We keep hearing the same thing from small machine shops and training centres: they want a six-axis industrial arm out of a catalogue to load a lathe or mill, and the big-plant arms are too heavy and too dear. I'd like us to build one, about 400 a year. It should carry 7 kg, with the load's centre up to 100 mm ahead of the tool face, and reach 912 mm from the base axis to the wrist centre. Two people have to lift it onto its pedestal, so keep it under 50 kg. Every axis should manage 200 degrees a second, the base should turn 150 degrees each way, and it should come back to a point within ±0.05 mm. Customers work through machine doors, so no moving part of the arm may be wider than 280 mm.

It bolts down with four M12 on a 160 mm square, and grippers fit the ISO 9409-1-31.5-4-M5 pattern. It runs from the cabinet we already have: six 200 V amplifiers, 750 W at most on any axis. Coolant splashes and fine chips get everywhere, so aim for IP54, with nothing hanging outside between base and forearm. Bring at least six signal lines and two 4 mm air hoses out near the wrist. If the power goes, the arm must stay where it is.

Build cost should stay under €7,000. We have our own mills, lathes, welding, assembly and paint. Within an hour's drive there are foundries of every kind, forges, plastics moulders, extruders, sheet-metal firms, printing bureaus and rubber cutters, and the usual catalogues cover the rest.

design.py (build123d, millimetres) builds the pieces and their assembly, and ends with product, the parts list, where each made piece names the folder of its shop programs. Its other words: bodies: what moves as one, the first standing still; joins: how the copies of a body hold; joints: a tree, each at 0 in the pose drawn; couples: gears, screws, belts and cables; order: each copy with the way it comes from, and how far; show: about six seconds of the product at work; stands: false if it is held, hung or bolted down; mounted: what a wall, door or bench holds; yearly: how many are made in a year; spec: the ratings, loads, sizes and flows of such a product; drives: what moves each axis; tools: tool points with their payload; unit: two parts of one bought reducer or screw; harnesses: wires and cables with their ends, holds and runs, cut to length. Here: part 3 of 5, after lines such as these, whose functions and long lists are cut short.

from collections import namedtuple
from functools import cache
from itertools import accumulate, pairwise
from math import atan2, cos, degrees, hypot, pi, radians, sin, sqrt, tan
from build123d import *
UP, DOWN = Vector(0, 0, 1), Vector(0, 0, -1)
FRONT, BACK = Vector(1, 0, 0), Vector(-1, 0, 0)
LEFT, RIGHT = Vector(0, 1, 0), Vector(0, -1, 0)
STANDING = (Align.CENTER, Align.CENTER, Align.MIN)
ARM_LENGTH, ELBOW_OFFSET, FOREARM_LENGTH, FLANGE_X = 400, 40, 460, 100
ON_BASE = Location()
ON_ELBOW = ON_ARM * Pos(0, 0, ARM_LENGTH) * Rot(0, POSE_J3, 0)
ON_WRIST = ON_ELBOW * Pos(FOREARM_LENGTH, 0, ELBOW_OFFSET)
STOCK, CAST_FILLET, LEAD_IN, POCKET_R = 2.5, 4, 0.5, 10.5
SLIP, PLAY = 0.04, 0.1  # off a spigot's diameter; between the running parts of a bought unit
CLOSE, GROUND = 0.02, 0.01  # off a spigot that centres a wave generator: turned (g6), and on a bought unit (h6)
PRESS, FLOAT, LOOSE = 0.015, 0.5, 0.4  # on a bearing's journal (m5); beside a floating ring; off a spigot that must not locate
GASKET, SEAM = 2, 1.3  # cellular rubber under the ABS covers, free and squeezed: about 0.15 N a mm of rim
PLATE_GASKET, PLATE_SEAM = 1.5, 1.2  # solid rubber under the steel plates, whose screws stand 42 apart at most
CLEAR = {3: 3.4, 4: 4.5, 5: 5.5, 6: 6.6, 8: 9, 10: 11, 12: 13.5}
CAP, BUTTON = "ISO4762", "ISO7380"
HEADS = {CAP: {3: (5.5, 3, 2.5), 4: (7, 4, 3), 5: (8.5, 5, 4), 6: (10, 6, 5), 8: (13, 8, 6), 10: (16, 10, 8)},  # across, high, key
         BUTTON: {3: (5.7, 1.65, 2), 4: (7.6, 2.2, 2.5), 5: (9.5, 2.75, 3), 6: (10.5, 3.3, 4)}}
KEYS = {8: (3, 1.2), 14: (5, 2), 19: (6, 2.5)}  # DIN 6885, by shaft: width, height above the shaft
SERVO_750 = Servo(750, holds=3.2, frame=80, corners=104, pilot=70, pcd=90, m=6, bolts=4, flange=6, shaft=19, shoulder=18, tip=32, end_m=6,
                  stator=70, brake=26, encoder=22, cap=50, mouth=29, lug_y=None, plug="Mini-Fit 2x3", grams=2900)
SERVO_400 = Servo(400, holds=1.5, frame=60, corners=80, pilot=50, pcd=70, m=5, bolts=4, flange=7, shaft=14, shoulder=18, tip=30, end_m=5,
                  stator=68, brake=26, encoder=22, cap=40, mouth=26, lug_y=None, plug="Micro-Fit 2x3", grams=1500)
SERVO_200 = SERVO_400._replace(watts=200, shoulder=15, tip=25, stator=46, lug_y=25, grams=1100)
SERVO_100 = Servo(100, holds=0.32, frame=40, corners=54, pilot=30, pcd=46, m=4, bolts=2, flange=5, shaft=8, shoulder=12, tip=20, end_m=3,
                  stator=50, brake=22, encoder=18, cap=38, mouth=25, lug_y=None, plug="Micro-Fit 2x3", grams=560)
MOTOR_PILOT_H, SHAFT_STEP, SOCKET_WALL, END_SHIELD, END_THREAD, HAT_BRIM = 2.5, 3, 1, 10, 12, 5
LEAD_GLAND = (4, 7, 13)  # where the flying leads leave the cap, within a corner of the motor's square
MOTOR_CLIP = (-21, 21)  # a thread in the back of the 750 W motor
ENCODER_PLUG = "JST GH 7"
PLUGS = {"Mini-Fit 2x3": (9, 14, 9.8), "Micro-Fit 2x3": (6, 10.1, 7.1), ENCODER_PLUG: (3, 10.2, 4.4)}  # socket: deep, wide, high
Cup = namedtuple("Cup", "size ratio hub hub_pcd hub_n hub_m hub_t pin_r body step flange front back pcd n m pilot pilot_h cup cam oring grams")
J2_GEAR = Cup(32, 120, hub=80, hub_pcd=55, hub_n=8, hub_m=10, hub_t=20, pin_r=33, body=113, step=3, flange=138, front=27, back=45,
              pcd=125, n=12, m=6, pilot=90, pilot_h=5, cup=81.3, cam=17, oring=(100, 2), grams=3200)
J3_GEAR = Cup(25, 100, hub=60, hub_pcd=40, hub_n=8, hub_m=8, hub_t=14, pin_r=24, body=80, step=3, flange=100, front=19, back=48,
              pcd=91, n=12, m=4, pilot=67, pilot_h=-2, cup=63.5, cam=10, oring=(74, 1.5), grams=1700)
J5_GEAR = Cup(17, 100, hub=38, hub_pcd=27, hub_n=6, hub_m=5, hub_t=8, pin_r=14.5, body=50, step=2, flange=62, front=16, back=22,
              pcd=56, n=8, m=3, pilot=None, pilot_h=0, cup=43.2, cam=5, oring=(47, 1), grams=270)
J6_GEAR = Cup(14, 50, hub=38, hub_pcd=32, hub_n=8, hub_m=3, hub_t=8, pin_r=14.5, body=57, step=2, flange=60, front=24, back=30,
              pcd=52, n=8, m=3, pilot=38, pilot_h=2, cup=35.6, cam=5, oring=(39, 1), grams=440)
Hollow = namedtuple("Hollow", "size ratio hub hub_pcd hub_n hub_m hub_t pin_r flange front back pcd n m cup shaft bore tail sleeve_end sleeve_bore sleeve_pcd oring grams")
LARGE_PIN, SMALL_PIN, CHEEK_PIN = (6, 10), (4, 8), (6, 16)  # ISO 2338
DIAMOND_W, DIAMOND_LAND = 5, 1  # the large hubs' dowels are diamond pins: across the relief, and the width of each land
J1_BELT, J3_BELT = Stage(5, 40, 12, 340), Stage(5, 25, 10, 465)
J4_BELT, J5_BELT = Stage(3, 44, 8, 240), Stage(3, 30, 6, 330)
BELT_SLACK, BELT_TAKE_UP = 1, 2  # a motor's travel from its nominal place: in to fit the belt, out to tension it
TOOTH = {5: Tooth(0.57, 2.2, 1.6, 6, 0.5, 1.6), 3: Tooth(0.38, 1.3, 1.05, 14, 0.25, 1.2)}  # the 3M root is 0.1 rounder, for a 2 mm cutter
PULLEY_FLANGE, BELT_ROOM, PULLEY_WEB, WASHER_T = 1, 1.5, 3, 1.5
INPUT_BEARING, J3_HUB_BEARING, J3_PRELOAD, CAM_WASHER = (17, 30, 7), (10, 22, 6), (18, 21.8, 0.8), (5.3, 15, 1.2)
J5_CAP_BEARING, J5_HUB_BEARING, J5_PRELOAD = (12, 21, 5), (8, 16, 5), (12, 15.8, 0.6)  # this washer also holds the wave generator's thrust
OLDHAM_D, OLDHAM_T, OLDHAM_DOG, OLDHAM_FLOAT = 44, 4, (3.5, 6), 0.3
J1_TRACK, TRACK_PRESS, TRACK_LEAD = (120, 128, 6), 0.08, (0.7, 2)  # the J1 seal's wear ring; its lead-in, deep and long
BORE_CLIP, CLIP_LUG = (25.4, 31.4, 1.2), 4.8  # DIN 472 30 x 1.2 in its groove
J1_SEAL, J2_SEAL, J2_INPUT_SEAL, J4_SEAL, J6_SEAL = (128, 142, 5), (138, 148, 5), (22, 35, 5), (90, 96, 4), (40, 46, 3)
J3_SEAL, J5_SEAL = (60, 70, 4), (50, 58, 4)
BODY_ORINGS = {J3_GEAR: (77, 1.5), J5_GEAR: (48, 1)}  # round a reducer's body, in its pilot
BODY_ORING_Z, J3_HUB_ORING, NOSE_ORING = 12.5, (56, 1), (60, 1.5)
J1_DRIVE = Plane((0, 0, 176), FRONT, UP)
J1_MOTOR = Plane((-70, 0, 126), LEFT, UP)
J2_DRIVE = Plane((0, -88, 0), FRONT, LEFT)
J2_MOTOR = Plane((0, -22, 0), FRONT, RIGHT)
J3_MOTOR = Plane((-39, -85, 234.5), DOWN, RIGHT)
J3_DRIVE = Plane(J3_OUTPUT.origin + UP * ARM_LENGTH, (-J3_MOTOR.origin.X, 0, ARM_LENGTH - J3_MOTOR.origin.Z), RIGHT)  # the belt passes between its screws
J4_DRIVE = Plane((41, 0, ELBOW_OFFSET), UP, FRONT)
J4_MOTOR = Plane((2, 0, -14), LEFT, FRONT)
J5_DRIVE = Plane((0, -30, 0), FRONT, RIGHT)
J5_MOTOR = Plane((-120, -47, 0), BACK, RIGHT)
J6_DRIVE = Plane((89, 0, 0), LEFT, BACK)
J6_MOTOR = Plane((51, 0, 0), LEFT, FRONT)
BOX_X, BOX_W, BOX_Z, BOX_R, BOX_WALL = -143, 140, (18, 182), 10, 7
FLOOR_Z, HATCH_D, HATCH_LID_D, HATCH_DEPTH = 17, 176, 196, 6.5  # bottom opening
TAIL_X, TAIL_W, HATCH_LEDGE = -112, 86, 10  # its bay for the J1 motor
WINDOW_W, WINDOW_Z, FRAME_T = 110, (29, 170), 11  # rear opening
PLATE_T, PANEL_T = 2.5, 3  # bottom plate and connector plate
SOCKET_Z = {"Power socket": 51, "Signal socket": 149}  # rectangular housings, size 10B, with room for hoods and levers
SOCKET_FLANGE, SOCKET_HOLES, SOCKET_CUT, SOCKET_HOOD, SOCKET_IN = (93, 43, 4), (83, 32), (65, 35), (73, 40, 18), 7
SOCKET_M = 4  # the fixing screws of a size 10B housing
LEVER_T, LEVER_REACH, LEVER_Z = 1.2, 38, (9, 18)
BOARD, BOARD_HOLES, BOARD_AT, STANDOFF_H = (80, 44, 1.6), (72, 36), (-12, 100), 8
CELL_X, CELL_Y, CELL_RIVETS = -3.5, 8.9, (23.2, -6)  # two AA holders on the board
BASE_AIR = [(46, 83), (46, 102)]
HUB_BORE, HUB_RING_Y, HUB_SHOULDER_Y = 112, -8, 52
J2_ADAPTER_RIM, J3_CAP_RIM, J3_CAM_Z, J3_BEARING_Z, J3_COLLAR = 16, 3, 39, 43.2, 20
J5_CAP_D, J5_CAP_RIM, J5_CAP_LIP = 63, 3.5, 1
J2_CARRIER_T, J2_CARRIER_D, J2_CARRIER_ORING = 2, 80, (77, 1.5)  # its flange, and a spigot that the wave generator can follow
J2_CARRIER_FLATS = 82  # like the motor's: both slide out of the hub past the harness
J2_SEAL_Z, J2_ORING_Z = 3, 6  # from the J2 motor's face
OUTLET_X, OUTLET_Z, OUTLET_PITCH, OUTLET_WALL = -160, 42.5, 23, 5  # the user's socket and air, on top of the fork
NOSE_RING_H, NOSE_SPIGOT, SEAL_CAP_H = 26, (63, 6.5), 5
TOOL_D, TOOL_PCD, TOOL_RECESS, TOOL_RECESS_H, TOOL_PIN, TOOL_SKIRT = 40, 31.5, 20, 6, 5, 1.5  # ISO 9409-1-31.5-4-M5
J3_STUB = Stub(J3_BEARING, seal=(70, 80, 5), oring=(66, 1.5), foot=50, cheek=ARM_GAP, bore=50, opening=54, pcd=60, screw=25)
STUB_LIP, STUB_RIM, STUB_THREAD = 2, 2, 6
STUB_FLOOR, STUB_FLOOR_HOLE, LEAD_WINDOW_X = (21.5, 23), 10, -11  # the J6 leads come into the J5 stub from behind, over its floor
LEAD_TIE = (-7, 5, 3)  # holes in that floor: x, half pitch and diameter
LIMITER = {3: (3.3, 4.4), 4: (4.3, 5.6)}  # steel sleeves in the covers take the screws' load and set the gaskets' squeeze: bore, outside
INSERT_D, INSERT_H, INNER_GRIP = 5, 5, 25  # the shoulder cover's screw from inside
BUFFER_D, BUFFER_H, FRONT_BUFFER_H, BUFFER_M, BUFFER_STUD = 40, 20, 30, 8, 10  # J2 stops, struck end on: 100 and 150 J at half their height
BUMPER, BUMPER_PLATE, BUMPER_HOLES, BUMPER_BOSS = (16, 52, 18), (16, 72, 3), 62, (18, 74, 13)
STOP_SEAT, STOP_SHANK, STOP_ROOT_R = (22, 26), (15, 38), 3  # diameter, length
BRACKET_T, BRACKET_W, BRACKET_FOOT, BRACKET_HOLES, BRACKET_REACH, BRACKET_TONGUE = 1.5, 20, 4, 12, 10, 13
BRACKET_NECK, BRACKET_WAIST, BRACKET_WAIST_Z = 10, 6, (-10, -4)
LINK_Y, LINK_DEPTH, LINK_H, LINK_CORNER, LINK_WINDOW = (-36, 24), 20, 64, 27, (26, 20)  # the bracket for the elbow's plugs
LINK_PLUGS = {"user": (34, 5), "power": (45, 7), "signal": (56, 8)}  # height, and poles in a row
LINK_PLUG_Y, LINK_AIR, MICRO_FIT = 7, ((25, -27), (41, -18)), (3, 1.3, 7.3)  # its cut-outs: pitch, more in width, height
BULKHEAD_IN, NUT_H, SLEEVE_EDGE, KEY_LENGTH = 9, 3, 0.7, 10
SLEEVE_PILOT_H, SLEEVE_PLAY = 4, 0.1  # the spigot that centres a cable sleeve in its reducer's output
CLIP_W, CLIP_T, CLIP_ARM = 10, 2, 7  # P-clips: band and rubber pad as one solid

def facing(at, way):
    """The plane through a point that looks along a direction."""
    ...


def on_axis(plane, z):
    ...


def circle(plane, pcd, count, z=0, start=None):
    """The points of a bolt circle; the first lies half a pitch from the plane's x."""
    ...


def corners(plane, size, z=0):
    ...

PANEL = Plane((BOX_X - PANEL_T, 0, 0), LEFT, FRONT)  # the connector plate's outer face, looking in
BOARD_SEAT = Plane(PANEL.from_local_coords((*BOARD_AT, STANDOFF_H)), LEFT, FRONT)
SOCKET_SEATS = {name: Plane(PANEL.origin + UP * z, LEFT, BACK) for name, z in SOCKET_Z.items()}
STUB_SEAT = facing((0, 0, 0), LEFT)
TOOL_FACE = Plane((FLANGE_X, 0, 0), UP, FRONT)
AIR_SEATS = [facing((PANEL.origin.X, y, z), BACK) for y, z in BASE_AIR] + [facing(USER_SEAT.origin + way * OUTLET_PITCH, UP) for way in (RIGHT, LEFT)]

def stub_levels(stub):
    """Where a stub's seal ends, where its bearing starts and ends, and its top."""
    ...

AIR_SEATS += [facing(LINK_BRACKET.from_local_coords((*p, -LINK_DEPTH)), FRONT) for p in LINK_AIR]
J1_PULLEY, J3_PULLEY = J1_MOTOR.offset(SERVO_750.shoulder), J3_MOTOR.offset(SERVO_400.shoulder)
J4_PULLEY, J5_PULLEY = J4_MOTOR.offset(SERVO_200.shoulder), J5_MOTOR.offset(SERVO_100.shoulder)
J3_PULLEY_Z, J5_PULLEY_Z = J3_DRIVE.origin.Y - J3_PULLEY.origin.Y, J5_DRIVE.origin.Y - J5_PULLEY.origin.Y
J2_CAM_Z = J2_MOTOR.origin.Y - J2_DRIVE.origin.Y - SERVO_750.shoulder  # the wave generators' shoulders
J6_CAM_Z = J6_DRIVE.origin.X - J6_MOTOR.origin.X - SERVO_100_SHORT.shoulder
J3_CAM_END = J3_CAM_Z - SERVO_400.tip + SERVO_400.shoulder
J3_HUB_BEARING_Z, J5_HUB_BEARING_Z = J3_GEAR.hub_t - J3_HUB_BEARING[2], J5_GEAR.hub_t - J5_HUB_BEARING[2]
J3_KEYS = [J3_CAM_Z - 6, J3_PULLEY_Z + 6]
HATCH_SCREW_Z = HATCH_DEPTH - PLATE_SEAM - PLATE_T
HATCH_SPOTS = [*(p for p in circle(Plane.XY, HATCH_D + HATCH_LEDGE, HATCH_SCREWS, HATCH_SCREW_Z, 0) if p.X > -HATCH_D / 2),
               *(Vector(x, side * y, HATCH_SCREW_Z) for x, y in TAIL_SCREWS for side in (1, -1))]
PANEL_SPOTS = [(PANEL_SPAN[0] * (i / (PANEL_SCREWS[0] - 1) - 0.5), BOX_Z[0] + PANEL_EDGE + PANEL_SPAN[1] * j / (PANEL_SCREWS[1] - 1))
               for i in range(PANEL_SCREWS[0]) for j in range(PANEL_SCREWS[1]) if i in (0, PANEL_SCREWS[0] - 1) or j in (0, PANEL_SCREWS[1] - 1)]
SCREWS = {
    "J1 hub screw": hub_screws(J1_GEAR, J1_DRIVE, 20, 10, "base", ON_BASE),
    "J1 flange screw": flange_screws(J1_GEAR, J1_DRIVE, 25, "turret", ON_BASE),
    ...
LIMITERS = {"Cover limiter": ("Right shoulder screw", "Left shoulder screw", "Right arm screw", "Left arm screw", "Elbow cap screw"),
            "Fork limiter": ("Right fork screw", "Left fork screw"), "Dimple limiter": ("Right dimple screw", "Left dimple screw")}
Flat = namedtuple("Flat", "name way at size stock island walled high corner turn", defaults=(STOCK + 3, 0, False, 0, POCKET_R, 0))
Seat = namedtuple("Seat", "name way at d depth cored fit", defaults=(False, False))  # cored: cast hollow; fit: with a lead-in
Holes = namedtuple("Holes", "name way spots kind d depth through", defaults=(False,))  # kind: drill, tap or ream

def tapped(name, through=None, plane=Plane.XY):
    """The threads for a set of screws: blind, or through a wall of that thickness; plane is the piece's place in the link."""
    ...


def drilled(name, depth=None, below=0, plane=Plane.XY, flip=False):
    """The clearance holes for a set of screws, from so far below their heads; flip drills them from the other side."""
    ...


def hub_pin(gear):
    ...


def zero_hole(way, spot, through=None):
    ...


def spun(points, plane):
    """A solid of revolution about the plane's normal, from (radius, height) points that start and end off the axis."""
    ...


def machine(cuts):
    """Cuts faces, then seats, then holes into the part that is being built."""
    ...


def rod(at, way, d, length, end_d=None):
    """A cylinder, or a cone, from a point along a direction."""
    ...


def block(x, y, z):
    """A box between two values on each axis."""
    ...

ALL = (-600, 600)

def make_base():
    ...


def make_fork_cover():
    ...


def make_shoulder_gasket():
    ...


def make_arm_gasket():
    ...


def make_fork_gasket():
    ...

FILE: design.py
# ---------------------------------------------------------------- sheet metal
def hatch_outline(inset):
    with BuildSketch() as outline:
        Circle(HATCH_LID_D / 2 - inset)
        with Locations((TAIL_X - HATCH_LEDGE + 50, 0)):
            RectangleRounded(100 - 2 * inset, TAIL_W + 2 * (HATCH_LEDGE - inset), max(POCKET_R - inset, 2))
    return outline.sketch


def make_bottom_plate():
    with BuildPart() as plate:
        with BuildSketch():
            add(hatch_outline(0.5))
            with Locations([(p.X, p.Y) for p in HATCH_SPOTS]):
                Circle(CLEAR[4] / 2, mode=Mode.SUBTRACT)
        extrude(amount=PLATE_T)
    return plate.part


def make_bottom_gasket():
    with BuildPart() as gasket:
        with BuildSketch():
            add(hatch_outline(0))
            add(hatch_outline(HATCH_LEDGE), mode=Mode.SUBTRACT)
            with Locations([(p.X, p.Y) for p in HATCH_SPOTS]):
                Circle(CLEAR[4] / 2, mode=Mode.SUBTRACT)
        extrude(amount=PLATE_GASKET)
    return gasket.part


def panel_outline():
    with BuildSketch() as outline:
        with Locations((0, sum(BOX_Z) / 2)):
            RectangleRounded(BOX_W, BOX_Z[1] - BOX_Z[0], BOX_R)
        with Locations(PANEL_SPOTS):
            Circle(CLEAR[4] / 2, mode=Mode.SUBTRACT)
    return outline.sketch


def connector_plate_cuts():
    standoffs = [PANEL.to_local_coords(p) for p in corners(BOARD_SEAT, BOARD_HOLES, -STANDOFF_H)]
    return [tapped("Socket screw", PANEL_T, PANEL), Holes("standoffs", DOWN, standoffs, "drill", 4.2, PANEL_T, True)]


def connector_plate_outline():
    with BuildSketch() as outline:
        add(panel_outline())
        with Locations([(0, z) for z in SOCKET_Z.values()]):
            RectangleRounded(*SOCKET_CUT, 2, mode=Mode.SUBTRACT)
        with Locations(BASE_AIR):
            Circle(10.3 / 2, mode=Mode.SUBTRACT)
    return outline.sketch


def make_connector_plate():
    with BuildPart() as plate:
        extrude(connector_plate_outline(), PANEL_T)
        machine(connector_plate_cuts())
    return plate.part


def make_connector_gasket():
    with BuildPart() as gasket:
        with BuildSketch():
            add(panel_outline())
            with Locations((0, sum(WINDOW_Z) / 2)):
                RectangleRounded(WINDOW_W, WINDOW_Z[1] - WINDOW_Z[0], 2, mode=Mode.SUBTRACT)
        extrude(amount=PLATE_GASKET)
    return gasket.part


MOTOR_PLATES = {"J1": (SERVO_750, J1_MOTOR, J1_DRIVE), "J3": (SERVO_400, J3_MOTOR, J3_DRIVE),
                "J4": (SERVO_200, J4_MOTOR, J4_DRIVE), "J5": (SERVO_100, J5_MOTOR, J5_DRIVE)}

def motor_plate_outline(joint):
    """The motor's flange and a web out to the slots, which lie along the belt so that it can be tensioned."""
    (servo, seat, drive), screws = MOTOR_PLATES[joint], SCREWS[f"{joint} plate screw"]
    ears, pull = [tuple(seat.to_local_coords(p))[:2] for p in screws.spots], seat.to_local_coords(drive.origin)
    along_belt = degrees(atan2(pull.Y, pull.X))
    slots = [Vector(ear) + Vector(pull.X, pull.Y).normalized() * (BELT_TAKE_UP - BELT_SLACK) / 2 for ear in ears]
    travel, edge = BELT_SLACK + BELT_TAKE_UP, 2 * screws.m - 3
    with BuildSketch() as outline:
        add(Face(Wire.make_polygon(slots)))
        offset(amount=edge - 0.5)
        with Locations(slots):
            SlotCenterToCenter(travel, 2 * edge, along_belt)
        with BuildSketch():
            Rectangle(servo.frame, servo.frame)
            Circle(servo.corners / 2 + 0.5, mode=Mode.INTERSECT)
        if joint in ("J1", "J4"):  # clears the cable sleeve
            with Locations(Pos(pull.X, pull.Y) * Rot(0, 0, along_belt) * Pos(5, 0)):
                RectangleRounded(50, 42, 16, mode=Mode.SUBTRACT)
        if joint == "J4":  # clears the J3 screws and the harness
            with Locations([(side * 48, 4 - seat.origin.Z) for side in (1, -1)]):
                RectangleRounded(30, 65, 5, mode=Mode.SUBTRACT)
        with Locations(slots):
            SlotCenterToCenter(travel, CLEAR[screws.m], along_belt, mode=Mode.SUBTRACT)
        Circle(servo.pilot / 2 - 1, mode=Mode.SUBTRACT)
    return outline.sketch


def motor_plate_cuts(joint):
    (servo, seat, _), thick = MOTOR_PLATES[joint], SCREWS[f"{joint} plate screw"].grip
    return [Seat("motor pilot", DOWN, Vector(), servo.pilot, thick + 0.5, servo.pilot - 2, True), tapped(f"{joint} motor screw", thick, seat)]


def make_motor_plate(joint):
    with BuildPart() as plate:
        extrude(motor_plate_outline(joint), SCREWS[f"{joint} plate screw"].grip)
        machine(motor_plate_cuts(joint))
    return plate.part


def make_pulley_washer(stage, servo):
    """Clamps the pulley, and is its second flange."""
    with BuildPart() as washer:
        Cylinder(tip_d(stage) / 2 + 2, WASHER_T, align=STANDING)
        Hole(CLEAR[servo.end_m] / 2)
    return washer.part


def make_cable_bracket():
    """A foot with two holes, and a tongue bent down from it; the tie sits in the tongue's waist."""
    outer = BRACKET_REACH + BRACKET_T
    with BuildPart() as bracket:
        with BuildSketch(Plane.XZ) as side:
            Polygon((-BRACKET_FOOT, 0), (BRACKET_REACH, 0), (BRACKET_REACH, -BRACKET_TONGUE), (outer, -BRACKET_TONGUE), (outer, BRACKET_T), (-BRACKET_FOOT, BRACKET_T), align=None)
            fillet(side.vertices().sort_by_distance((outer, BRACKET_T))[0], 2 * BRACKET_T)
            fillet(side.vertices().sort_by_distance((BRACKET_REACH, 0))[0], BRACKET_T)
        extrude(amount=BRACKET_W / 2, both=True)
        for side_y in (1, -1):
            add(block((BRACKET_FOOT, 20), (side_y * BRACKET_NECK / 2, side_y * 20), (-20, 20)), mode=Mode.SUBTRACT)
            add(block((0, 20), (side_y * BRACKET_WAIST / 2, side_y * 20), BRACKET_WAIST_Z), mode=Mode.SUBTRACT)
        with GridLocations(0, BRACKET_HOLES, 1, 2):
            Hole(CLEAR[3] / 2)
    return bracket.part


def link_panel_holes():
    with BuildSketch() as holes:
        for height, poles in LINK_PLUGS.values():
            with Locations((height, LINK_PLUG_Y)):
                Rectangle(MICRO_FIT[2], MICRO_FIT[0] * poles + MICRO_FIT[1])
        with Locations(*LINK_AIR):
            Circle(10.3 / 2)
        Polygon((LINK_H - LINK_CORNER, LINK_Y[0]), (LINK_H, LINK_Y[0]), (LINK_H, LINK_Y[0] + LINK_CORNER), align=None)
    return holes.sketch


def make_link_bracket():
    """A Z on the back of the J4 motor. Its panel takes the plugs and air unions; the forearm's bundle is tied to the tongue in its window."""
    inner, outer, back = BRACKET_REACH, BRACKET_REACH + BRACKET_T, BRACKET_T - LINK_DEPTH
    with BuildPart() as bracket:
        with BuildSketch(Plane.XZ.offset(-LINK_Y[1])) as side:
            Polygon((-BRACKET_FOOT, 0), (inner, 0), (inner, -LINK_DEPTH), (LINK_H, -LINK_DEPTH), (LINK_H, back), (outer, back), (outer, BRACKET_T),
                    (-BRACKET_FOOT, BRACKET_T), align=None)
            for corner, radius in (((inner, 0), 1), ((outer, back), 1), ((outer, BRACKET_T), 2), ((inner, -LINK_DEPTH), 2)):
                fillet(side.vertices().sort_by_distance(corner)[0], radius * BRACKET_T)
        extrude(amount=LINK_Y[1] - LINK_Y[0])
        extrude(link_panel_holes(), LINK_DEPTH, DOWN, mode=Mode.SUBTRACT)
        add(block((0, LINK_WINDOW[0]), (-LINK_WINDOW[1] / 2, LINK_WINDOW[1] / 2), (-LINK_DEPTH, BRACKET_WAIST_Z[1])), mode=Mode.SUBTRACT)
        for width, z in ((BRACKET_WAIST, BRACKET_WAIST_Z), (BRACKET_NECK, (-BRACKET_TONGUE, BRACKET_WAIST_Z[0]))):
            add(block((inner, outer), (-width / 2, width / 2), z))
        with GridLocations(0, BRACKET_HOLES, 1, 2):
            Hole(CLEAR[3] / 2)
    return bracket.part


def make_battery_board():
    with BuildPart() as board:
        Box(*BOARD, align=STANDING)
        with GridLocations(*BOARD_HOLES, 2, 2):
            Hole(3.2 / 2)
        with Locations((CELL_X, CELL_Y), (CELL_X, -CELL_Y)):
            with Locations(Vector(CELL_RIVETS), -Vector(CELL_RIVETS)):
                Hole(2.6 / 2)
    return board.part


# ---------------------------------------------------------------- turned pieces but for the wrist's nose
# outside and inside: (diameter, the z where it ends) from start upward; cuts: what is drilled or milled afterwards; lead: a seal's lead-in at the top;
# root: a fillet at the foot of the last step
Turning = namedtuple("Turning", "start outside inside cuts lead root", defaults=((), (), None, 0))


def contour(start, steps, way, edge=0.3, lead=None):
    """The (radius, z) points of a stepped outside (way 1) or bore (way -1), with each projecting corner chamfered."""
    points, radii = [], [None, *(d / 2 for d, _ in steps), None]
    for k, (z0, z1) in enumerate(pairwise([start, *(z for _, z in steps)])):
        before, r, after = radii[k:k + 3]
        projects = lambda other: r and edge and (other is None or (r - other) * way > edge + 0.5)
        deep, long = lead if lead and way > 0 and after is None else (edge, edge)
        points += [(r - way * edge, z0), (r, z0 + edge)] if projects(before) else [(r, z0)]
        points += [(r, z1 - long), (r - way * deep, z1)] if projects(after) else [(r, z1)]
    return points


def turned(turning, edge=0.3):
    start, outside, inside, cuts, lead, root = turning
    with BuildPart() as piece:
        with BuildSketch(Plane.XZ) as section:
            Polygon(*contour(start, outside, 1, edge, lead), *contour(start, inside or [(0, outside[-1][1])], -1, edge)[::-1], align=None)
            if root:
                fillet(section.vertices().sort_by_distance((outside[-1][0] / 2, outside[-2][1]))[0], root)
        revolve(axis=Axis.Z)
        machine(cuts)
    return piece.part


def tip_d(stage):
    return round(stage.teeth * stage.pitch / pi - 2 * TOOTH[stage.pitch].pitch_line, 2)


def groove_side(stage):
    """One side of the groove that lies on x: where the root's arc, the flank and the tip's arc end."""
    tooth, r = TOOTH[stage.pitch], tip_d(stage) / 2
    along, out = FRONT.rotate(Axis.Z, tooth.flank), LEFT.rotate(Axis.Z, tooth.flank)
    root = FRONT * (r - tooth.depth + tooth.root_r) + out * tooth.root_r
    centre = root + out * tooth.tip_r
    flank = along * (sqrt((r - tooth.tip_r) ** 2 - centre.dot(out) ** 2) - centre.dot(along))
    return [(p.X, p.Y) for p in (root, root + flank, (centre + flank).normalized() * r)]


def toothed(turning, stage, z):
    """A pulley: the blank with its HTD grooves from z upward."""
    tooth, (root, flank, tip) = TOOTH[stage.pitch], groove_side(stage)
    with BuildSketch() as groove:
        with BuildLine():
            Line(root, flank)
            RadiusArc(flank, tip, -tooth.tip_r)
            Line(tip, (tip[0] + 1, 0))
            mirror(about=Plane.XZ)
            ThreePointArc(root, (tip_d(stage) / 2 - tooth.depth, 0), (root[0], -root[1]))
        make_face()
    with BuildPart() as pulley:
        add(turned(turning))
        with BuildSketch(Plane.XY.offset(z)):
            with PolarLocations(0, stage.teeth):
                add(groove.sketch)
        extrude(amount=stage.width + BELT_ROOM, mode=Mode.SUBTRACT)
    return pulley.part


def pulley_turning(stage, servo):
    top = PULLEY_FLANGE + stage.width + BELT_ROOM
    return Turning(0, [(tip_d(stage) + 4, PULLEY_FLANGE), (tip_d(stage), top)], [(servo.shaft, top)])


def keyway(shaft, z, room=0.3):
    width, height = KEYS[shaft]
    return block((0, shaft / 2 + height + room), (-width / 2, width / 2), z)


def make_pulley(stage, servo):
    with BuildPart() as pulley:
        add(toothed(pulley_turning(stage, servo), stage, PULLEY_FLANGE))
        add(keyway(servo.shaft, ALL), mode=Mode.SUBTRACT)
    return pulley.part


def hollow_pulley_turning(stage, gear):
    top, spots = stage.width + BELT_ROOM, circle(Plane.XY, (gear.shaft + gear.bore) / 2, 4)
    return Turning(0, [(tip_d(stage), top)], [(gear.bore - 1, PULLEY_WEB), (gear.shaft, top)], [Holes("pulley screw", DOWN, spots, "drill", CLEAR[3], PULLEY_WEB, True)])


def make_hollow_pulley(stage, gear):
    return toothed(hollow_pulley_turning(stage, gear), stage, 0)


def sleeve_turning(gear):
    """Turns with the link, and keeps the harness off the fast input shaft."""
    top = gear.back + 2.5
    holes = Holes("sleeve screw", UP, circle(Plane.XY, gear.sleeve_pcd, 3, top), "drill", CLEAR[3], 2.5, True)
    outside = [(gear.bore - 2, gear.back - SLEEVE_PILOT_H), (gear.bore - SLEEVE_PLAY, gear.back), (gear.sleeve_pcd + 9, top)]
    return Turning(-gear.sleeve_end, outside, [(gear.sleeve_bore, top)], [holes])


def make_cable_sleeve(gear):
    return turned(sleeve_turning(gear), SLEEVE_EDGE)


def stop_pin_turning():
    return Turning(-STOP_SEAT[1], [(STOP_SEAT[0] + SLIP, 0), STOP_SHANK], root=STOP_ROOT_R)


def make_stop_pin():
    return turned(stop_pin_turning())


def wear_ring_turning(stock=0):
    """The hardened and ground track of the J1 seal; stock is left on its diameters for grinding."""
    bore, outside, width = J1_TRACK
    return Turning(0, [(outside + 2 * stock, width)], [(bore - 2 * stock, width)], lead=TRACK_LEAD)


def make_j1_wear_ring():
    return turned(wear_ring_turning())


def j2_adapter_turning():
    g, face = J2_GEAR, J2_MOTOR.origin.Y - J2_DRIVE.origin.Y - J2_CARRIER_T
    return Turning(g.back, [(g.flange - LOOSE, g.back + J2_ADAPTER_RIM), (HUB_BORE - 4, face)], [(g.pilot, g.back + g.pilot_h + 0.2), (J2_CARRIER_D, face)],
                   [drilled("J2 flange screw", J2_ADAPTER_RIM, g.back - g.front, J2_DRIVE, flip=True), tapped("J2 motor screw", plane=J2_DRIVE)])


def make_j2_adapter():
    return turned(j2_adapter_turning())


def j2_seal_carrier_turning():
    """Comes out to the left with the motor and its wave generator; z = 0 is the motor's face, and z points to the reducer."""
    (_, seat, width), (groove, cord), spigot = J2_INPUT_SEAL, J2_CARRIER_ORING, J2_CARRIER_D - CLOSE
    top = J2_SEAL_Z + width + 2
    return Turning(0, [(SERVO_750.corners, J2_CARRIER_T), (spigot, J2_ORING_Z - 1), (groove + 0.4 * cord, J2_ORING_Z + 1), (spigot, top)],
                   [(SERVO_750.pilot, J2_SEAL_Z), (seat, J2_SEAL_Z + width), (seat - 3, top)], [drilled("J2 motor screw", J2_CARRIER_T, SERVO_750.flange, J2_MOTOR)])


def make_j2_seal_carrier():
    with BuildPart() as carrier:
        add(turned(j2_seal_carrier_turning(), SLEEVE_EDGE))
        Box(J2_CARRIER_FLATS, J2_CARRIER_FLATS, J2_CARRIER_D, mode=Mode.INTERSECT)
    return carrier.part


def j3_input_cap_turning():
    """Its spigot enters the circular spline, and its boss the dish of the wave generator."""
    g, (_, seat, width) = J3_GEAR, INPUT_BEARING
    lip = J3_BEARING_Z + width
    return Turning(J3_CAM_Z + 0.8, [(seat + 8, g.back + g.pilot_h + 0.2), (g.pilot - CLOSE, g.back), (g.flange, g.back + J3_CAP_RIM), (seat + 10, lip + 1.8)],
                   [(seat, J3_BEARING_Z - 1.3), (BORE_CLIP[1], J3_BEARING_Z), (seat, lip), (seat - 4, lip + 1.8)],  # groove: DIN 472
                   [drilled("J3 flange screw", J3_CAP_RIM, plane=J3_DRIVE)])


def make_j3_input_cap():
    return turned(j3_input_cap_turning())


def j3_input_shaft_turning():
    (journal, _, width), seat, end = INPUT_BEARING, SERVO_400.shaft - 0.02, SERVO_400.tip - SERVO_400.shoulder
    steps = [(J3_HUB_BEARING[0], J3_CAM_END + FLOAT), (seat, J3_CAM_Z + FLOAT), (journal, J3_BEARING_Z + width), (J3_COLLAR, J3_PULLEY_Z), (seat, J3_PULLEY_Z + end)]
    return Turning(J3_HUB_BEARING_Z + FLOAT, steps, cuts=[tapped("J3 input screw", plane=J3_DRIVE), tapped("J3 cam screw", plane=J3_DRIVE)])


def j3_spacer_turning():
    """Stands between the wave generator and the cap's bearing; it runs 0.9 inside the circlip's lugs."""
    return Turning(J3_CAM_Z, [(J3_COLLAR, J3_BEARING_Z)], [(INPUT_BEARING[0] + SLIP, J3_BEARING_Z)])


def make_j3_spacer():
    return turned(j3_spacer_turning(), PLAY)


def j3_cam_sleeve_turning():
    """Through it the cam screw clamps both inner rings and the wave generator against the shaft's collar."""
    journal = J3_HUB_BEARING[0]
    return Turning(J3_GEAR.hub_t, [(journal + 3, J3_GEAR.hub_t + 2), (J3_COLLAR, J3_CAM_END)], [(journal + SLIP, J3_CAM_END)])


def make_j3_cam_sleeve():
    return turned(j3_cam_sleeve_turning(), PLAY)


def key_seat(z):
    """The floor of a keyseat in the J3 input shaft."""
    width, height = KEYS[SERVO_400.shaft]
    return Plane((SERVO_400.shaft / 2 + height - width, 0, z), UP, FRONT)


def make_key():
    with BuildPart() as key:
        with BuildSketch():
            SlotOverall(KEY_LENGTH, KEYS[SERVO_400.shaft][0])
        extrude(amount=KEYS[SERVO_400.shaft][0])
    return key.part


def make_j3_input_shaft():
    with BuildPart() as shaft:
        add(turned(j3_input_shaft_turning()))
        add([key_seat(z).location * make_key() for z in J3_KEYS], mode=Mode.SUBTRACT)
    return shaft.part


def stub_turning(stub):
    """Carries the floating bearing opposite a reducer; it finds the axis before it is screwed tight. The harness passes through it.

    An O-ring lies round its foot, and the seal's track is a little under the journal. J5's has a floor, to which the J6 leads are tied.
    """
    (journal, _, _), (rebate, cord), (_, bearing, shoulder, top) = stub.bearing, stub.oring, stub_levels(stub)
    spots = circle(Plane.XY, stub.pcd, 6, top, 0)
    steps = [(rebate, stub.foot + 0.8 * cord), (journal - PLAY, bearing), (journal + PRESS, shoulder), (journal + 3.6, top)]
    cuts = [*(Seat("counterbore", UP, p, 6, top - stub.foot - stub.screw + STUB_THREAD) for p in spots), Holes("stub screw", UP, spots, "drill", CLEAR[3], top - stub.foot, True)]
    if stub is J3_STUB:
        return Turning(stub.foot, steps, [(stub.bore, top)], [*cuts, tapped("Stub clip screw", plane=STUB_SEAT)])
    (under, floor), (tie_x, tie_y, tie) = STUB_FLOOR, LEAD_TIE
    cuts += [Seat("floor's hole", UP, UP * floor, STUB_FLOOR_HOLE, floor - under + 0.5, fit=True),
             Flat("way for the leads", DOWN, Vector(LEAD_WINDOW_X - 10, 0, stub.foot - 2), (20, 42), stub.foot - 2 - under, walled=True, corner=6.5),
             Holes("cable tie", DOWN, [Vector(tie_x, side * tie_y, under) for side in (1, -1)], "drill", tie, floor - under, True)]
    return Turning(under, [(stub.opening - LOOSE, stub.foot), *steps], [(STUB_FLOOR_HOLE - 2, floor), (stub.bore, top)], cuts)


def make_stub(stub):
    return turned(stub_turning(stub))


def j5_input_cap_turning():
    """Centred by its rim in the fork; its sealed bearing takes the belt's pull and keeps the grease in."""
    g, (_, seat, width) = J5_GEAR, J5_CAP_BEARING
    top = g.back + width + J5_CAP_LIP
    return Turning(g.back, [(J5_CAP_D - SLIP, g.back + J5_CAP_RIM), (g.pcd - 8, top)], [(seat, g.back + width), (seat - 3, top)],
                   [drilled("J5 flange screw", J5_CAP_RIM, plane=J5_DRIVE)])


def make_j5_input_cap():
    return turned(j5_input_cap_turning())


def j6_adapter_turning():
    g, face = J6_GEAR, J6_DRIVE.origin.X - J6_MOTOR.origin.X
    return Turning(g.back, [(g.flange - SLIP, face)], [(g.pilot, g.back + g.pilot_h + 0.2), (SERVO_100.pilot, face)],
                   [Holes("J6 flange screw", UP, circle(Plane.XY, g.pcd, g.n, face), "drill", CLEAR[g.m], face - g.back, True),
                    tapped("J6 motor screw", face - g.back, J6_DRIVE)])


def make_j6_adapter():
    return turned(j6_adapter_turning())


def nose_ring_turning():
    """Sheathes the J6 output bearing, bears on its face and carries the seal; an O-ring on its spigot closes the head's mouth."""
    g, shoulder, (spigot, long), (groove, cord) = J6_GEAR, J6_GEAR.front - J6_GEAR.step, NOSE_SPIGOT, NOSE_ORING
    steps = [(spigot - PLAY, long / 2 - 1), (groove + 0.4 * cord, long / 2 + 1), (spigot - PLAY, long), (g.flange, NOSE_RING_H)]
    holes = Holes("J6 flange screw", UP, circle(Plane.XY, g.pcd, g.n, NOSE_RING_H), "drill", CLEAR[g.m], NOSE_RING_H - shoulder, True)
    return Turning(PLAY, steps, [(g.body, shoulder), (J6_SEAL[1], NOSE_RING_H)], [holes])


def make_nose_ring():
    return turned(nose_ring_turning())


def seal_cap_turning():
    spots = circle(Plane.XY, J6_GEAR.pcd, J6_GEAR.n, SEAL_CAP_H)
    return Turning(0, [(J6_GEAR.flange, SEAL_CAP_H)], [(TOOL_D + 1, SEAL_CAP_H)],
                   [*(Seat("counterbore", UP, p, 6, 3) for p in spots), Holes("J6 flange screw", UP, spots, "drill", CLEAR[3], SEAL_CAP_H, True),
                    zero_hole(UP, (J6_GEAR.pcd / 2, 0, SEAL_CAP_H), SEAL_CAP_H)])


def make_seal_cap():
    return turned(seal_cap_turning())


def tool_flange_turning():
    """ISO 9409-1-31.5-4-M5; z = 0 is the tool face."""
    thick, screws = FLANGE_X - J6_DRIVE.origin.X, drilled("Tool flange screw", plane=TOOL_FACE)
    return Turning(-thick - TOOL_SKIRT, [(TOOL_D, 0)], [(J6_GEAR.hub, -thick), (TOOL_RECESS - 6, -TOOL_RECESS_H), (TOOL_RECESS, 0)],
                   [*(Seat("counterbore", UP, Vector(p.X, p.Y, 0), 6, -p.Z) for p in screws.spots), screws,
                    Holes("tool screws", UP, circle(Plane.XY, TOOL_PCD, 4), "tap", 5, thick, True),
                    Holes("tool pin", UP, [FRONT * TOOL_PCD / 2], "ream", TOOL_PIN, 7), Holes("J6 hub dowel", UP, [RIGHT * J6_GEAR.pin_r], "ream", SMALL_PIN[0], thick, True)])


def make_tool_flange():
    return turned(tool_flange_turning())


# ---------------------------------------------------------------- bought pieces
def ring(bore, outside, z0, z1):
    return turned(Turning(z0, [(outside, z1)], [(bore, z1)]), 0)


def motor_section(servo, relieved=True):
    with BuildSketch() as section:
        Rectangle(servo.frame, servo.frame)
        Circle(servo.corners / 2, mode=Mode.INTERSECT)
        with PolarLocations(servo.pcd / 2 + 5 * relieved, 4 if relieved else servo.bolts, 45):
            if relieved:
                SlotCenterToCenter(10, HEADS[CAP][servo.m][0] + 2, mode=Mode.SUBTRACT)
            else:
                Circle(CLEAR[servo.m] / 2, mode=Mode.SUBTRACT)
    return section.sketch


@cache
def make_stator(servo):
    with BuildPart() as stator:
        extrude(motor_section(servo), -servo.stator)
        extrude(motor_section(servo, False), -servo.flange)
        Cylinder((servo.pilot - GROUND) / 2, MOTOR_PILOT_H, align=STANDING)
        Hole((servo.shaft + SHAFT_STEP + PLAY) / 2)
        add(rod((0, 0, -END_SHIELD), DOWN, servo.frame / 2 + 1, servo.stator), mode=Mode.SUBTRACT)
    return stator.part


def shaft_end(servo, shoulder):
    """Adds a keyed pulley seat with its end thread to the shaft that is being built."""
    tip = shoulder + servo.tip - servo.shoulder
    add(rod((0, 0, shoulder), UP, servo.shaft - 0.02, tip - shoulder))
    add(keyway(servo.shaft, (shoulder + 2, tip - 0.5), 0))
    add(rod((0, 0, tip), DOWN, servo.end_m, END_THREAD), mode=Mode.SUBTRACT)


@cache
def make_rotor(servo):
    with BuildPart() as rotor:
        add(turned(Turning(-servo.stator - servo.brake + 1, [(servo.shaft, PLAY - servo.stator), (servo.frame / 2, -END_SHIELD - PLAY), (servo.shaft + SHAFT_STEP, servo.shoulder)]), 0))
        shaft_end(servo, servo.shoulder)
    return rotor.part


def brake_holes(servo):
    """The threads in a brake's back, for a clip or a bracket: their size and places."""
    back = -servo.stator - servo.brake
    if servo is SERVO_750:
        return 4, [Vector(*MOTOR_CLIP, back)]
    return 3, [Vector(side * BRACKET_HOLES / 2, servo.lug_y, back) for side in (1, -1) if servo.lug_y]


@cache
def make_brake(servo):
    m, spots = brake_holes(servo)
    with BuildPart() as brake:
        extrude(Pos(0, 0, -servo.stator) * motor_section(servo), -servo.brake)
        add(rod((0, 0, -servo.stator), DOWN, servo.shaft + PLAY, servo.brake), mode=Mode.SUBTRACT)
        for spot in spots:
            add(rod(spot, UP, m, 2 * m), mode=Mode.SUBTRACT)
    return brake.part


def socket_mouths(servo):
    """Where power and encoder lines leave a motor, along x: two sockets side by side, or two glands in a corner that has no screw."""
    z = -servo.stator - servo.brake - servo.encoder / 2
    if servo.plug:
        return [Plane((servo.mouth, side * (PLUGS[servo.plug][1] / 2 + SOCKET_WALL), z), FRONT, UP) for side in (-1, 1)]
    return [Plane(Vector(servo.mouth, 0, z + side * LEAD_GLAND[2] / 4).rotate(Axis.Z, -45), (1, 1, 0), UP) for side in (1, -1)]


@cache
def make_encoder(servo):
    back, mouths = -servo.stator - servo.brake, socket_mouths(servo)
    with BuildPart() as encoder:
        add(rod((0, 0, back), DOWN, servo.cap, servo.encoder))
        fillet(encoder.edges().sort_by(Axis.Z)[0], 1.5)
        if servo.plug:
            half = PLUGS[servo.plug][1] + 2 * SOCKET_WALL
            add(block((0, servo.mouth), (-half, half), (back - 2, back - servo.encoder + 2)))
            for mouth, plug in zip(mouths, (servo.plug, ENCODER_PLUG)):
                with Locations(mouth):
                    Box(*PLUGS[plug], align=(Align.MAX, Align.CENTER, Align.CENTER), mode=Mode.SUBTRACT)
        else:
            with Locations(mouths[0].location * Pos(0, 1, -LEAD_GLAND[2] / 4)):
                Box(*LEAD_GLAND, align=(Align.MAX, Align.CENTER, Align.CENTER))
    return encoder.part


def flange_holes(gear):
    with PolarLocations(gear.pcd / 2, gear.n, 180 / gear.n):
        Cylinder(CLEAR[gear.m] / 2, 4 * gear.back, mode=Mode.SUBTRACT)


def hub_holes(gear):
    with PolarLocations(gear.hub_pcd / 2, gear.hub_n, 180 / gear.hub_n):
        Cylinder(gear.hub_m / 2, gear.hub_t - 1.5, align=STANDING, mode=Mode.SUBTRACT)
    d, length = hub_pin(gear)
    add(rod((gear.pin_r, 0, 0), UP, d, length / 2 + 0.5), mode=Mode.SUBTRACT)


def oring_groove(oring, face, way=-1):
    bore, cord = oring
    add(ring(bore - 0.4 * cord, bore + 2.4 * cord, *sorted((face, face + way * 0.8 * cord))), mode=Mode.SUBTRACT)


def teeth(gear):
    """From where to where a cup unit's wave generator lies; the cup ends with it."""
    end = gear.back + min(gear.pilot_h, 0) - 1
    return end - gear.cam, end


def raceway(gear, play=0):
    """The band of crossed rollers between a reducer's hub and its outer ring"""
    middle = gear.hub_t - 3 if isinstance(gear, Cup) else gear.front + 4
    return ring(gear.hub - 2, gear.hub + 3 + play, middle - 1.5 - play / 2, middle + 1.5 + play / 2)


def make_output_bearing(gear):
    """The outer ring of the crossed roller bearing."""
    with BuildPart() as bearing:
        if isinstance(gear, Cup):
            add(ring(gear.hub + PLAY, gear.body - SLIP, gear.step, gear.front))
            add(rod((0, 0, gear.hub_t - 0.5), UP, gear.cup + 1.5, gear.front), mode=Mode.SUBTRACT)
        else:
            add(ring(gear.hub + PLAY, gear.flange - SLIP, gear.front, gear.back - HAT_BRIM))
        if gear in BODY_ORINGS:
            cord = BODY_ORINGS[gear][1]
            add(ring(gear.body - 1.6 * cord, gear.body + 1, BODY_ORING_Z - 0.7 * cord, BODY_ORING_Z + 0.7 * cord), mode=Mode.SUBTRACT)
        if gear is J3_GEAR:
            add(rod((0, 0, gear.step), UP, *J3_SEAL[1:]), mode=Mode.SUBTRACT)
        flange_holes(gear)
        add(raceway(gear, PLAY), mode=Mode.SUBTRACT)
    return bearing.part


def make_circular_spline(gear):
    with BuildPart() as spline:
        if isinstance(gear, Cup):
            top = gear.back + gear.pilot_h
            outside, inside = [(gear.flange - SLIP, gear.back)], [(gear.cup + PLAY, top)]
            if gear.pilot_h > 0:
                outside += [(gear.pilot - GROUND, top)]
            if gear.pilot_h < 0:
                inside = [(gear.cup + 1.5, teeth(gear)[0]), *inside, (gear.pilot, gear.back)]
            add(turned(Turning(gear.front, outside, inside), 0))
            flange_holes(gear)
            oring_groove(gear.oring, gear.back)
        else:
            top = gear.back - HAT_BRIM - 1
            add(turned(Turning(0, [(gear.hub - SLIP, top)], [(gear.shaft + PLAY, HAT_BRIM), (gear.cup + PLAY, top)]), 0))
            add(raceway(gear))
            hub_holes(gear)
    return spline.part


def make_flexspline(gear):
    """A cup with the output hub, or in the hollow units a hat whose brim is the output; the teeth are not drawn."""
    with BuildPart() as spline:
        if isinstance(gear, Cup):
            add(rod((0, 0, 0), UP, gear.hub - SLIP, gear.hub_t))
            add([ring(gear.cup - 2, gear.cup - SLIP, gear.hub_t, teeth(gear)[1]), ring(gear.hub - 6, gear.cup - SLIP, gear.hub_t, gear.hub_t + 1), raceway(gear)])
            if gear is J5_GEAR:
                add(rod((0, 0, gear.hub_t), DOWN, J5_HUB_BEARING[1], J5_HUB_BEARING[2] + J5_PRELOAD[2]), mode=Mode.SUBTRACT)
            elif gear is J3_GEAR:
                add(rod((0, 0, gear.hub_t), DOWN, J3_HUB_BEARING[1], J3_HUB_BEARING[2] + J3_PRELOAD[2]), mode=Mode.SUBTRACT)
                add(rod((0, 0, J3_HUB_BEARING_Z), DOWN, CAM_WASHER[1] + 2, 5), mode=Mode.SUBTRACT)
                oring_groove(J3_HUB_ORING, 0, 1)
            else:
                add(rod((0, 0, gear.hub_t), DOWN, gear.hub_pcd / 2, 3), mode=Mode.SUBTRACT)
            hub_holes(gear)
        else:
            brim = gear.back - HAT_BRIM
            add(turned(Turning(HAT_BRIM + 1, [(gear.cup, brim), (gear.flange - SLIP, gear.back)], [(gear.cup - 2, brim), (gear.bore, gear.back)]), 0))
            flange_holes(gear)
            oring_groove(gear.oring, gear.back)
            add([rod(p, DOWN, 3, HAT_BRIM) for p in circle(Plane.XY, gear.sleeve_pcd, 3, gear.back)], mode=Mode.SUBTRACT)
    return spline.part


def keyed_hub(servo, shoulder):
    """Adds a hub to the part that is being built; the end screw draws its floor toward the servo's shaft. Gives its lower end."""
    floor = shoulder - servo.tip + servo.shoulder - FLOAT
    add(ring(CLEAR[servo.end_m], servo.shaft + 10, floor - WASHER_T, shoulder))
    add([rod((0, 0, floor), UP, servo.shaft, 30), keyway(servo.shaft, (floor, shoulder))], mode=Mode.SUBTRACT)
    return floor - WASHER_T


def oldham_dogs(angle, room=0, mode=Mode.ADD):
    """Two opposite dogs at the level of the Oldham disc, or with room the notches that they slide in."""
    with Locations((0, 0, J2_CAM_Z - 2 * OLDHAM_T)):
        with PolarLocations((OLDHAM_D - OLDHAM_DOG[0] - 1) / 2, 2, angle):
            Box(OLDHAM_DOG[0] + 4 * room, OLDHAM_DOG[1], OLDHAM_T, align=STANDING, mode=mode)


def make_oldham_hub():
    with BuildPart() as hub:
        end, d = keyed_hub(SERVO_750, J2_CAM_Z), SERVO_750.shaft + 9
        add([ring(d, OLDHAM_D, J2_CAM_Z - OLDHAM_T, J2_CAM_Z), ring(d, d + 6, end, end + WASHER_T)])
        oldham_dogs(0)
    return hub.part


def make_oldham_disc():
    with BuildPart() as disc:
        add(ring(SERVO_750.shaft + 10 + 2 * OLDHAM_FLOAT, OLDHAM_D, J2_CAM_Z - 2 * OLDHAM_T, J2_CAM_Z - OLDHAM_T))
        for angle in (0, 90):
            oldham_dogs(angle, OLDHAM_FLOAT, Mode.SUBTRACT)
    return disc.part


def make_wave_generator(gear, servo=None):
    """On a hollow shaft (J1, J4), an Oldham coupling (J2), a keyed hub (J3, J6), or an input shaft with a journal at each side (J5)."""
    cam = gear.cup - 2 - PLAY
    with BuildPart() as generator:
        if isinstance(gear, Hollow):
            top = gear.back - HAT_BRIM - PLAY
            add(turned(Turning(-gear.tail, [(gear.shaft - 0.02, HAT_BRIM + PLAY), (cam, gear.front), (gear.shaft, top)], [(gear.bore, top)]), 0))
            add([rod(p, UP, 3, 7) for p in circle(Plane.XY, (gear.shaft + gear.bore) / 2, 4, -gear.tail)], mode=Mode.SUBTRACT)
        elif gear is J2_GEAR:
            web = (J2_CAM_Z - servo.tip + servo.shoulder - FLOAT, J2_CAM_Z - 2 * OLDHAM_T)
            add([ring(OLDHAM_D + 4, cam, *teeth(gear)), ring(servo.shaft + 10 + 2 * OLDHAM_FLOAT, OLDHAM_D + 6, *web)])
            oldham_dogs(90)
        elif gear is J3_GEAR:
            add(turned(Turning(J3_CAM_END, [(servo.shaft + 10, teeth(gear)[0]), (cam, teeth(gear)[1])], [(servo.shaft, J3_CAM_Z), (INPUT_BEARING[1] + 10, teeth(gear)[1])]), 0))
            add(keyway(servo.shaft, ALL), mode=Mode.SUBTRACT)
        elif gear is J6_GEAR:
            add(ring(servo.shaft + 9, cam, *teeth(gear)))
            keyed_hub(servo, J6_CAM_Z)
        else:
            inner, outer = J5_HUB_BEARING[0], J5_CAP_BEARING[0]
            steps = [(inner, gear.hub_t), (inner + 2.5, gear.front), (cam, gear.back - 1), (outer + 2.5, gear.back), (outer, J5_PULLEY_Z)]
            add(turned(Turning(J5_HUB_BEARING_Z, steps)))
            shaft_end(servo, J5_PULLEY_Z)
    return generator.part


def make_belt(stage):
    """The belt's back on the pulleys' tips, from the motor's pulley along x; its teeth are not drawn"""
    centres = (stage.length - stage.teeth * stage.pitch) / 2
    with BuildPart() as belt:
        with BuildSketch(Plane.XY.offset(PULLEY_FLANGE + BELT_ROOM / 2)):
            with Locations((centres / 2, 0)):
                SlotCenterToCenter(centres, tip_d(stage) + 2 * TOOTH[stage.pitch].back)
                SlotCenterToCenter(centres, tip_d(stage), mode=Mode.SUBTRACT)
        extrude(amount=stage.width)
    return belt.part


def make_inner_ring(bore, outside, width):
    """A ball bearing's inner ring with its band of balls"""
    side = (outside - bore) / 3
    return turned(Turning(0, [(bore + side, width / 3), (outside - side + 1, 2 * width / 3), (bore + side, width)], [(bore, width)]), 0)


def make_outer_ring(bore, outside, width):
    side = (outside - bore) / 3
    return turned(Turning(0, [(outside, width)], [(outside - side, width / 3 - 0.03), (outside - side + 1.06, 2 * width / 3 + 0.03), (outside - side, width)]), 0)


def make_seal(bore, outside, width):
    """A radial shaft seal: a rubber case, 0.2 over its seat, and a lip that leans onto the shaft."""
    r, case, skin = bore / 2 - 0.1, outside / 2 + 0.1, min((outside - bore) / 7, 1.2)
    with BuildPart() as seal:
        with BuildSketch(Plane.XZ):
            Polygon((case, 0), (case, width), (case - skin, width), (case - skin, skin), (r + 1.7 * skin, skin),
                    (r + skin, width - 0.5), (r, width - 0.5), (r, width - 1.2), (r + skin, 0), align=None)
        revolve(axis=Axis.Z)
    return seal.part


def make_oring(bore, cord):
    with BuildPart() as oring:
        Torus((bore + cord) / 2, cord / 2)
    return oring.part


def make_circlip():
    bore, outside, thick = BORE_CLIP
    with BuildPart() as clip:
        add([ring(bore, outside, -thick, 0), ring(outside - 2 * CLIP_LUG, outside, -thick, 0) & block((0, outside), (-7, 7), ALL)])
        add(block((0, outside), (-3, 3), ALL), mode=Mode.SUBTRACT)
    return clip.part


def make_dowel(d, length):
    return turned(Turning(0, [(d, length)]))

def make_diamond_pin(d, length):
    """Pressed in by its round half. The other half bears only round the hub's axis, and leaves the centring to the pilot."""
    with BuildPart() as pin:
        add(turned(Turning(0, [(d + PRESS, length / 2), (d - CLOSE, length)])))
        with BuildSketch(Plane.XY.offset(length / 2)):
            tip = d / 2 / (1 - DIAMOND_LAND / DIAMOND_W)
            Circle(d)
            Polygon((DIAMOND_W / 2, 0), (0, tip), (-DIAMOND_W / 2, 0), (0, -tip), align=None, mode=Mode.SUBTRACT)
        extrude(amount=length / 2, mode=Mode.SUBTRACT)
    return pin.part


def make_insert():
    """Its head stands on the turret, as the limiters do."""
    return turned(Turning(-INSERT_H, [(INSERT_D, 0), (LIMITER[4][1], SEAM)], [(4, SEAM)]), 0)


def make_buffer(height):
    with BuildPart() as buffer:
        Cylinder(BUFFER_D / 2, height, align=STANDING)
        fillet(buffer.edges().sort_by(Axis.Z)[-1], 3)
        add(rod((0, 0, 0), DOWN, BUFFER_M, BUFFER_STUD))
    return buffer.part


def make_bumper():
    with BuildPart() as bumper:
        Box(*BUMPER[:2], BUMPER[2] + BUMPER_PLATE[2], align=STANDING)
        fillet(bumper.edges().group_by(Axis.Z)[-1], 2)
        Box(*BUMPER_PLATE, align=STANDING)
        with GridLocations(0, BUMPER_HOLES, 1, 2):
            Hole(CLEAR[4] / 2)
    return bumper.part


def clip_eye(bundle):
    return Vector(bundle / 2 + CLIP_ARM, 0, bundle / 2 + CLIP_T)


def make_clip(bundle):
    eye = clip_eye(bundle)
    with BuildPart() as clip:
        add(block((-4.5, eye.X), (-CLIP_W / 2, CLIP_W / 2), (0, CLIP_T)))
        add(rod(eye + RIGHT * CLIP_W / 2, LEFT, bundle + 2 * CLIP_T - 0.4, CLIP_W))
        add([rod(eye + RIGHT * CLIP_W, LEFT, bundle + 0.1, 2 * CLIP_W), rod((0, 0, 0), UP, CLEAR[4], CLIP_T)], mode=Mode.SUBTRACT)
    return clip.part


def make_socket():
    """A bulkhead housing with its 42-pole crimp insert and its locking lever, swung open; its flange gasket is not drawn"""
    with BuildPart() as socket:
        with BuildSketch():
            RectangleRounded(*SOCKET_FLANGE[:2], 4)
            with GridLocations(*SOCKET_HOLES, 2, 2):
                Circle(CLEAR[SOCKET_M] / 2, mode=Mode.SUBTRACT)
        extrude(amount=SOCKET_FLANGE[2])
        with BuildSketch(Plane.XY.offset(SOCKET_FLANGE[2])):
            RectangleRounded(*SOCKET_HOOD[:2], 5)
            RectangleRounded(*SOCKET_CUT, 3, mode=Mode.SUBTRACT)
        extrude(amount=SOCKET_HOOD[2])
        with BuildSketch(Plane.XY.offset(SOCKET_FLANGE[2])):
            with GridLocations(7, 4.5, 7, 6):
                Rectangle(1.4, 1.4)
        extrude(amount=10)
        with BuildSketch():
            RectangleRounded(SOCKET_CUT[0] - 1, SOCKET_CUT[1] - 1, 2)
        extrude(amount=-SOCKET_IN)
        with BuildSketch(Plane.XY.offset(LEVER_Z[0])):
            with Locations((0, 5)):
                Rectangle(SOCKET_HOOD[0] + 2 * LEVER_T, LEVER_REACH + 5, align=(Align.CENTER, Align.MAX))
                Rectangle(SOCKET_HOOD[0], LEVER_REACH + 5 - 2 * LEVER_T, align=(Align.CENTER, Align.MAX), mode=Mode.SUBTRACT)
        extrude(amount=LEVER_Z[1] - LEVER_Z[0])
    return socket.part


def make_bulkhead(m, bore, passage=0):
    """A push-in air union or a round signal socket: a hexagon on the panel, a threaded barrel through it."""
    with BuildPart() as bulkhead:
        with BuildSketch():
            RegularPolygon(m / 2 + 2, 6, major_radius=False)
        extrude(amount=3)
        add(rod((0, 0, -BULKHEAD_IN), UP, m, 2 * BULKHEAD_IN))
        add(rod((0, 0, 3), UP, bore, 8), mode=Mode.SUBTRACT)
        if passage:
            Hole(passage / 2)
    return bulkhead.part


def make_panel_nut(m):
    with BuildPart() as nut:
        with BuildSketch():
            RegularPolygon(m / 2 + 2, 6, major_radius=False)
            Circle(m / 2, mode=Mode.SUBTRACT)
        extrude(amount=-NUT_H)
    return nut.part


@cache
def make_screw(standard, m, length):
    head, high, key = HEADS[standard][m]
    crown = [(head / 2, 0.9 * high), (0.45 * head, high)] if standard == CAP else [(head / 2, 0.15 * high), (0.45 * head, 0.4 * high), (0.3 * head, high)]
    with BuildPart() as screw:
        add(spun([(0.4 * m, -length), (m / 2, 0.1 * m - length), (m / 2, 0), (head / 2, 0), *crown], Plane.XY))
        with BuildSketch(Plane.XY.offset(high)):
            RegularPolygon(key / 2, 6, major_radius=False)
        extrude(amount=-0.55 * high, mode=Mode.SUBTRACT)
    return screw.part


# ---------------------------------------------------------------- assembly
def screws(name):
    s = SCREWS[name]
    return [s.frame * facing(p, s.way).location * make_screw(s.standard, s.m, s.length) for p in s.spots]


def limiters(name):
    sets = [SCREWS[key] for key in LIMITERS[name]]
    sleeve = ring(*LIMITER[sets[0].m], -sets[0].grip, 0)
    return [s.frame * facing(p, s.way).location * sleeve for s in sets for p in s.spots]


def at(frame, seat, z=0):
    return frame * seat.offset(z).location


def belt_seat(pulley, drive):
    toward = pulley.to_local_coords(drive.origin)
    return Plane(pulley.origin, pulley.x_dir * toward.X + pulley.y_dir * toward.Y, pulley.z_dir)


def oring_z(gear):
    return gear.back - 0.4 * gear.oring[1]


def gasket_seats(frame, split_y):
    return [at(frame, Plane.XZ, split_y - SEAM), at(frame, Plane.XZ, SEAM - split_y - GASKET)]


if __name__ == "__main__":
    shoulder_gasket, arm_gasket, fork_gasket, fork_cover = make_shoulder_gasket(), make_arm_gasket(), make_fork_gasket(), make_fork_cover()
    j3_pulley, j3_washer = make_pulley(J3_BELT, SERVO_400), make_pulley_washer(J3_BELT, SERVO_400)
    j5_pulley, j5_washer = make_pulley(J5_BELT, SERVO_100), make_pulley_washer(J5_BELT, SERVO_100)
    union, union_nut = make_bulkhead(10, 4, 2.5), make_panel_nut(10)
    j3_pulleys, j5_pulleys = (J3_PULLEY, J3_DRIVE.offset(J3_PULLEY_Z)), (J5_PULLEY, J5_DRIVE.offset(J5_PULLEY_Z))
    air_panels = list(zip((ON_BASE, ON_BASE, ON_WRIST, ON_WRIST, ON_ELBOW, ON_ELBOW), AIR_SEATS, (PANEL_T, PANEL_T, OUTLET_WALL, OUTLET_WALL, BRACKET_T, BRACKET_T)))
    pulley_top = PULLEY_FLANGE + BELT_ROOM
    nose = Plane(on_axis(J6_DRIVE, J6_GEAR.front), UP, FRONT)
    assembly = Compound(children=[
        ON_BASE * make_base(),  # Base-1
        Pos(0, 0, HATCH_DEPTH - PLATE_GASKET) * make_bottom_gasket(),  # Bottom gasket-1
        Pos(0, 0, HATCH_SCREW_Z) * make_bottom_plate(),  # Bottom plate-1
        at(ON_BASE, PANEL, PANEL_T + PLATE_SEAM - PLATE_GASKET) * make_connector_gasket(),  # Connector gasket-1
        at(ON_BASE, PANEL) * make_connector_plate(),  # Connector plate-1
        at(ON_BASE, SOCKET_SEATS["Power socket"]) * make_socket(),  # Power socket-1
        at(ON_BASE, SOCKET_SEATS["Signal socket"]) * make_socket(),  # Signal socket-1
        *[at(ON_BASE, facing(p, FRONT)) * ring(3, 4.2, 0, STANDOFF_H) for p in corners(BOARD_SEAT, BOARD_HOLES, -STANDOFF_H)],  # Standoff
        at(ON_BASE, BOARD_SEAT) * make_battery_board(),  # Battery board-1
        *[at(frame, seat) * union for frame, seat, _ in air_panels],  # Air union
        *[at(frame, seat, -wall) * union_nut for frame, seat, wall in air_panels],  # Union nut
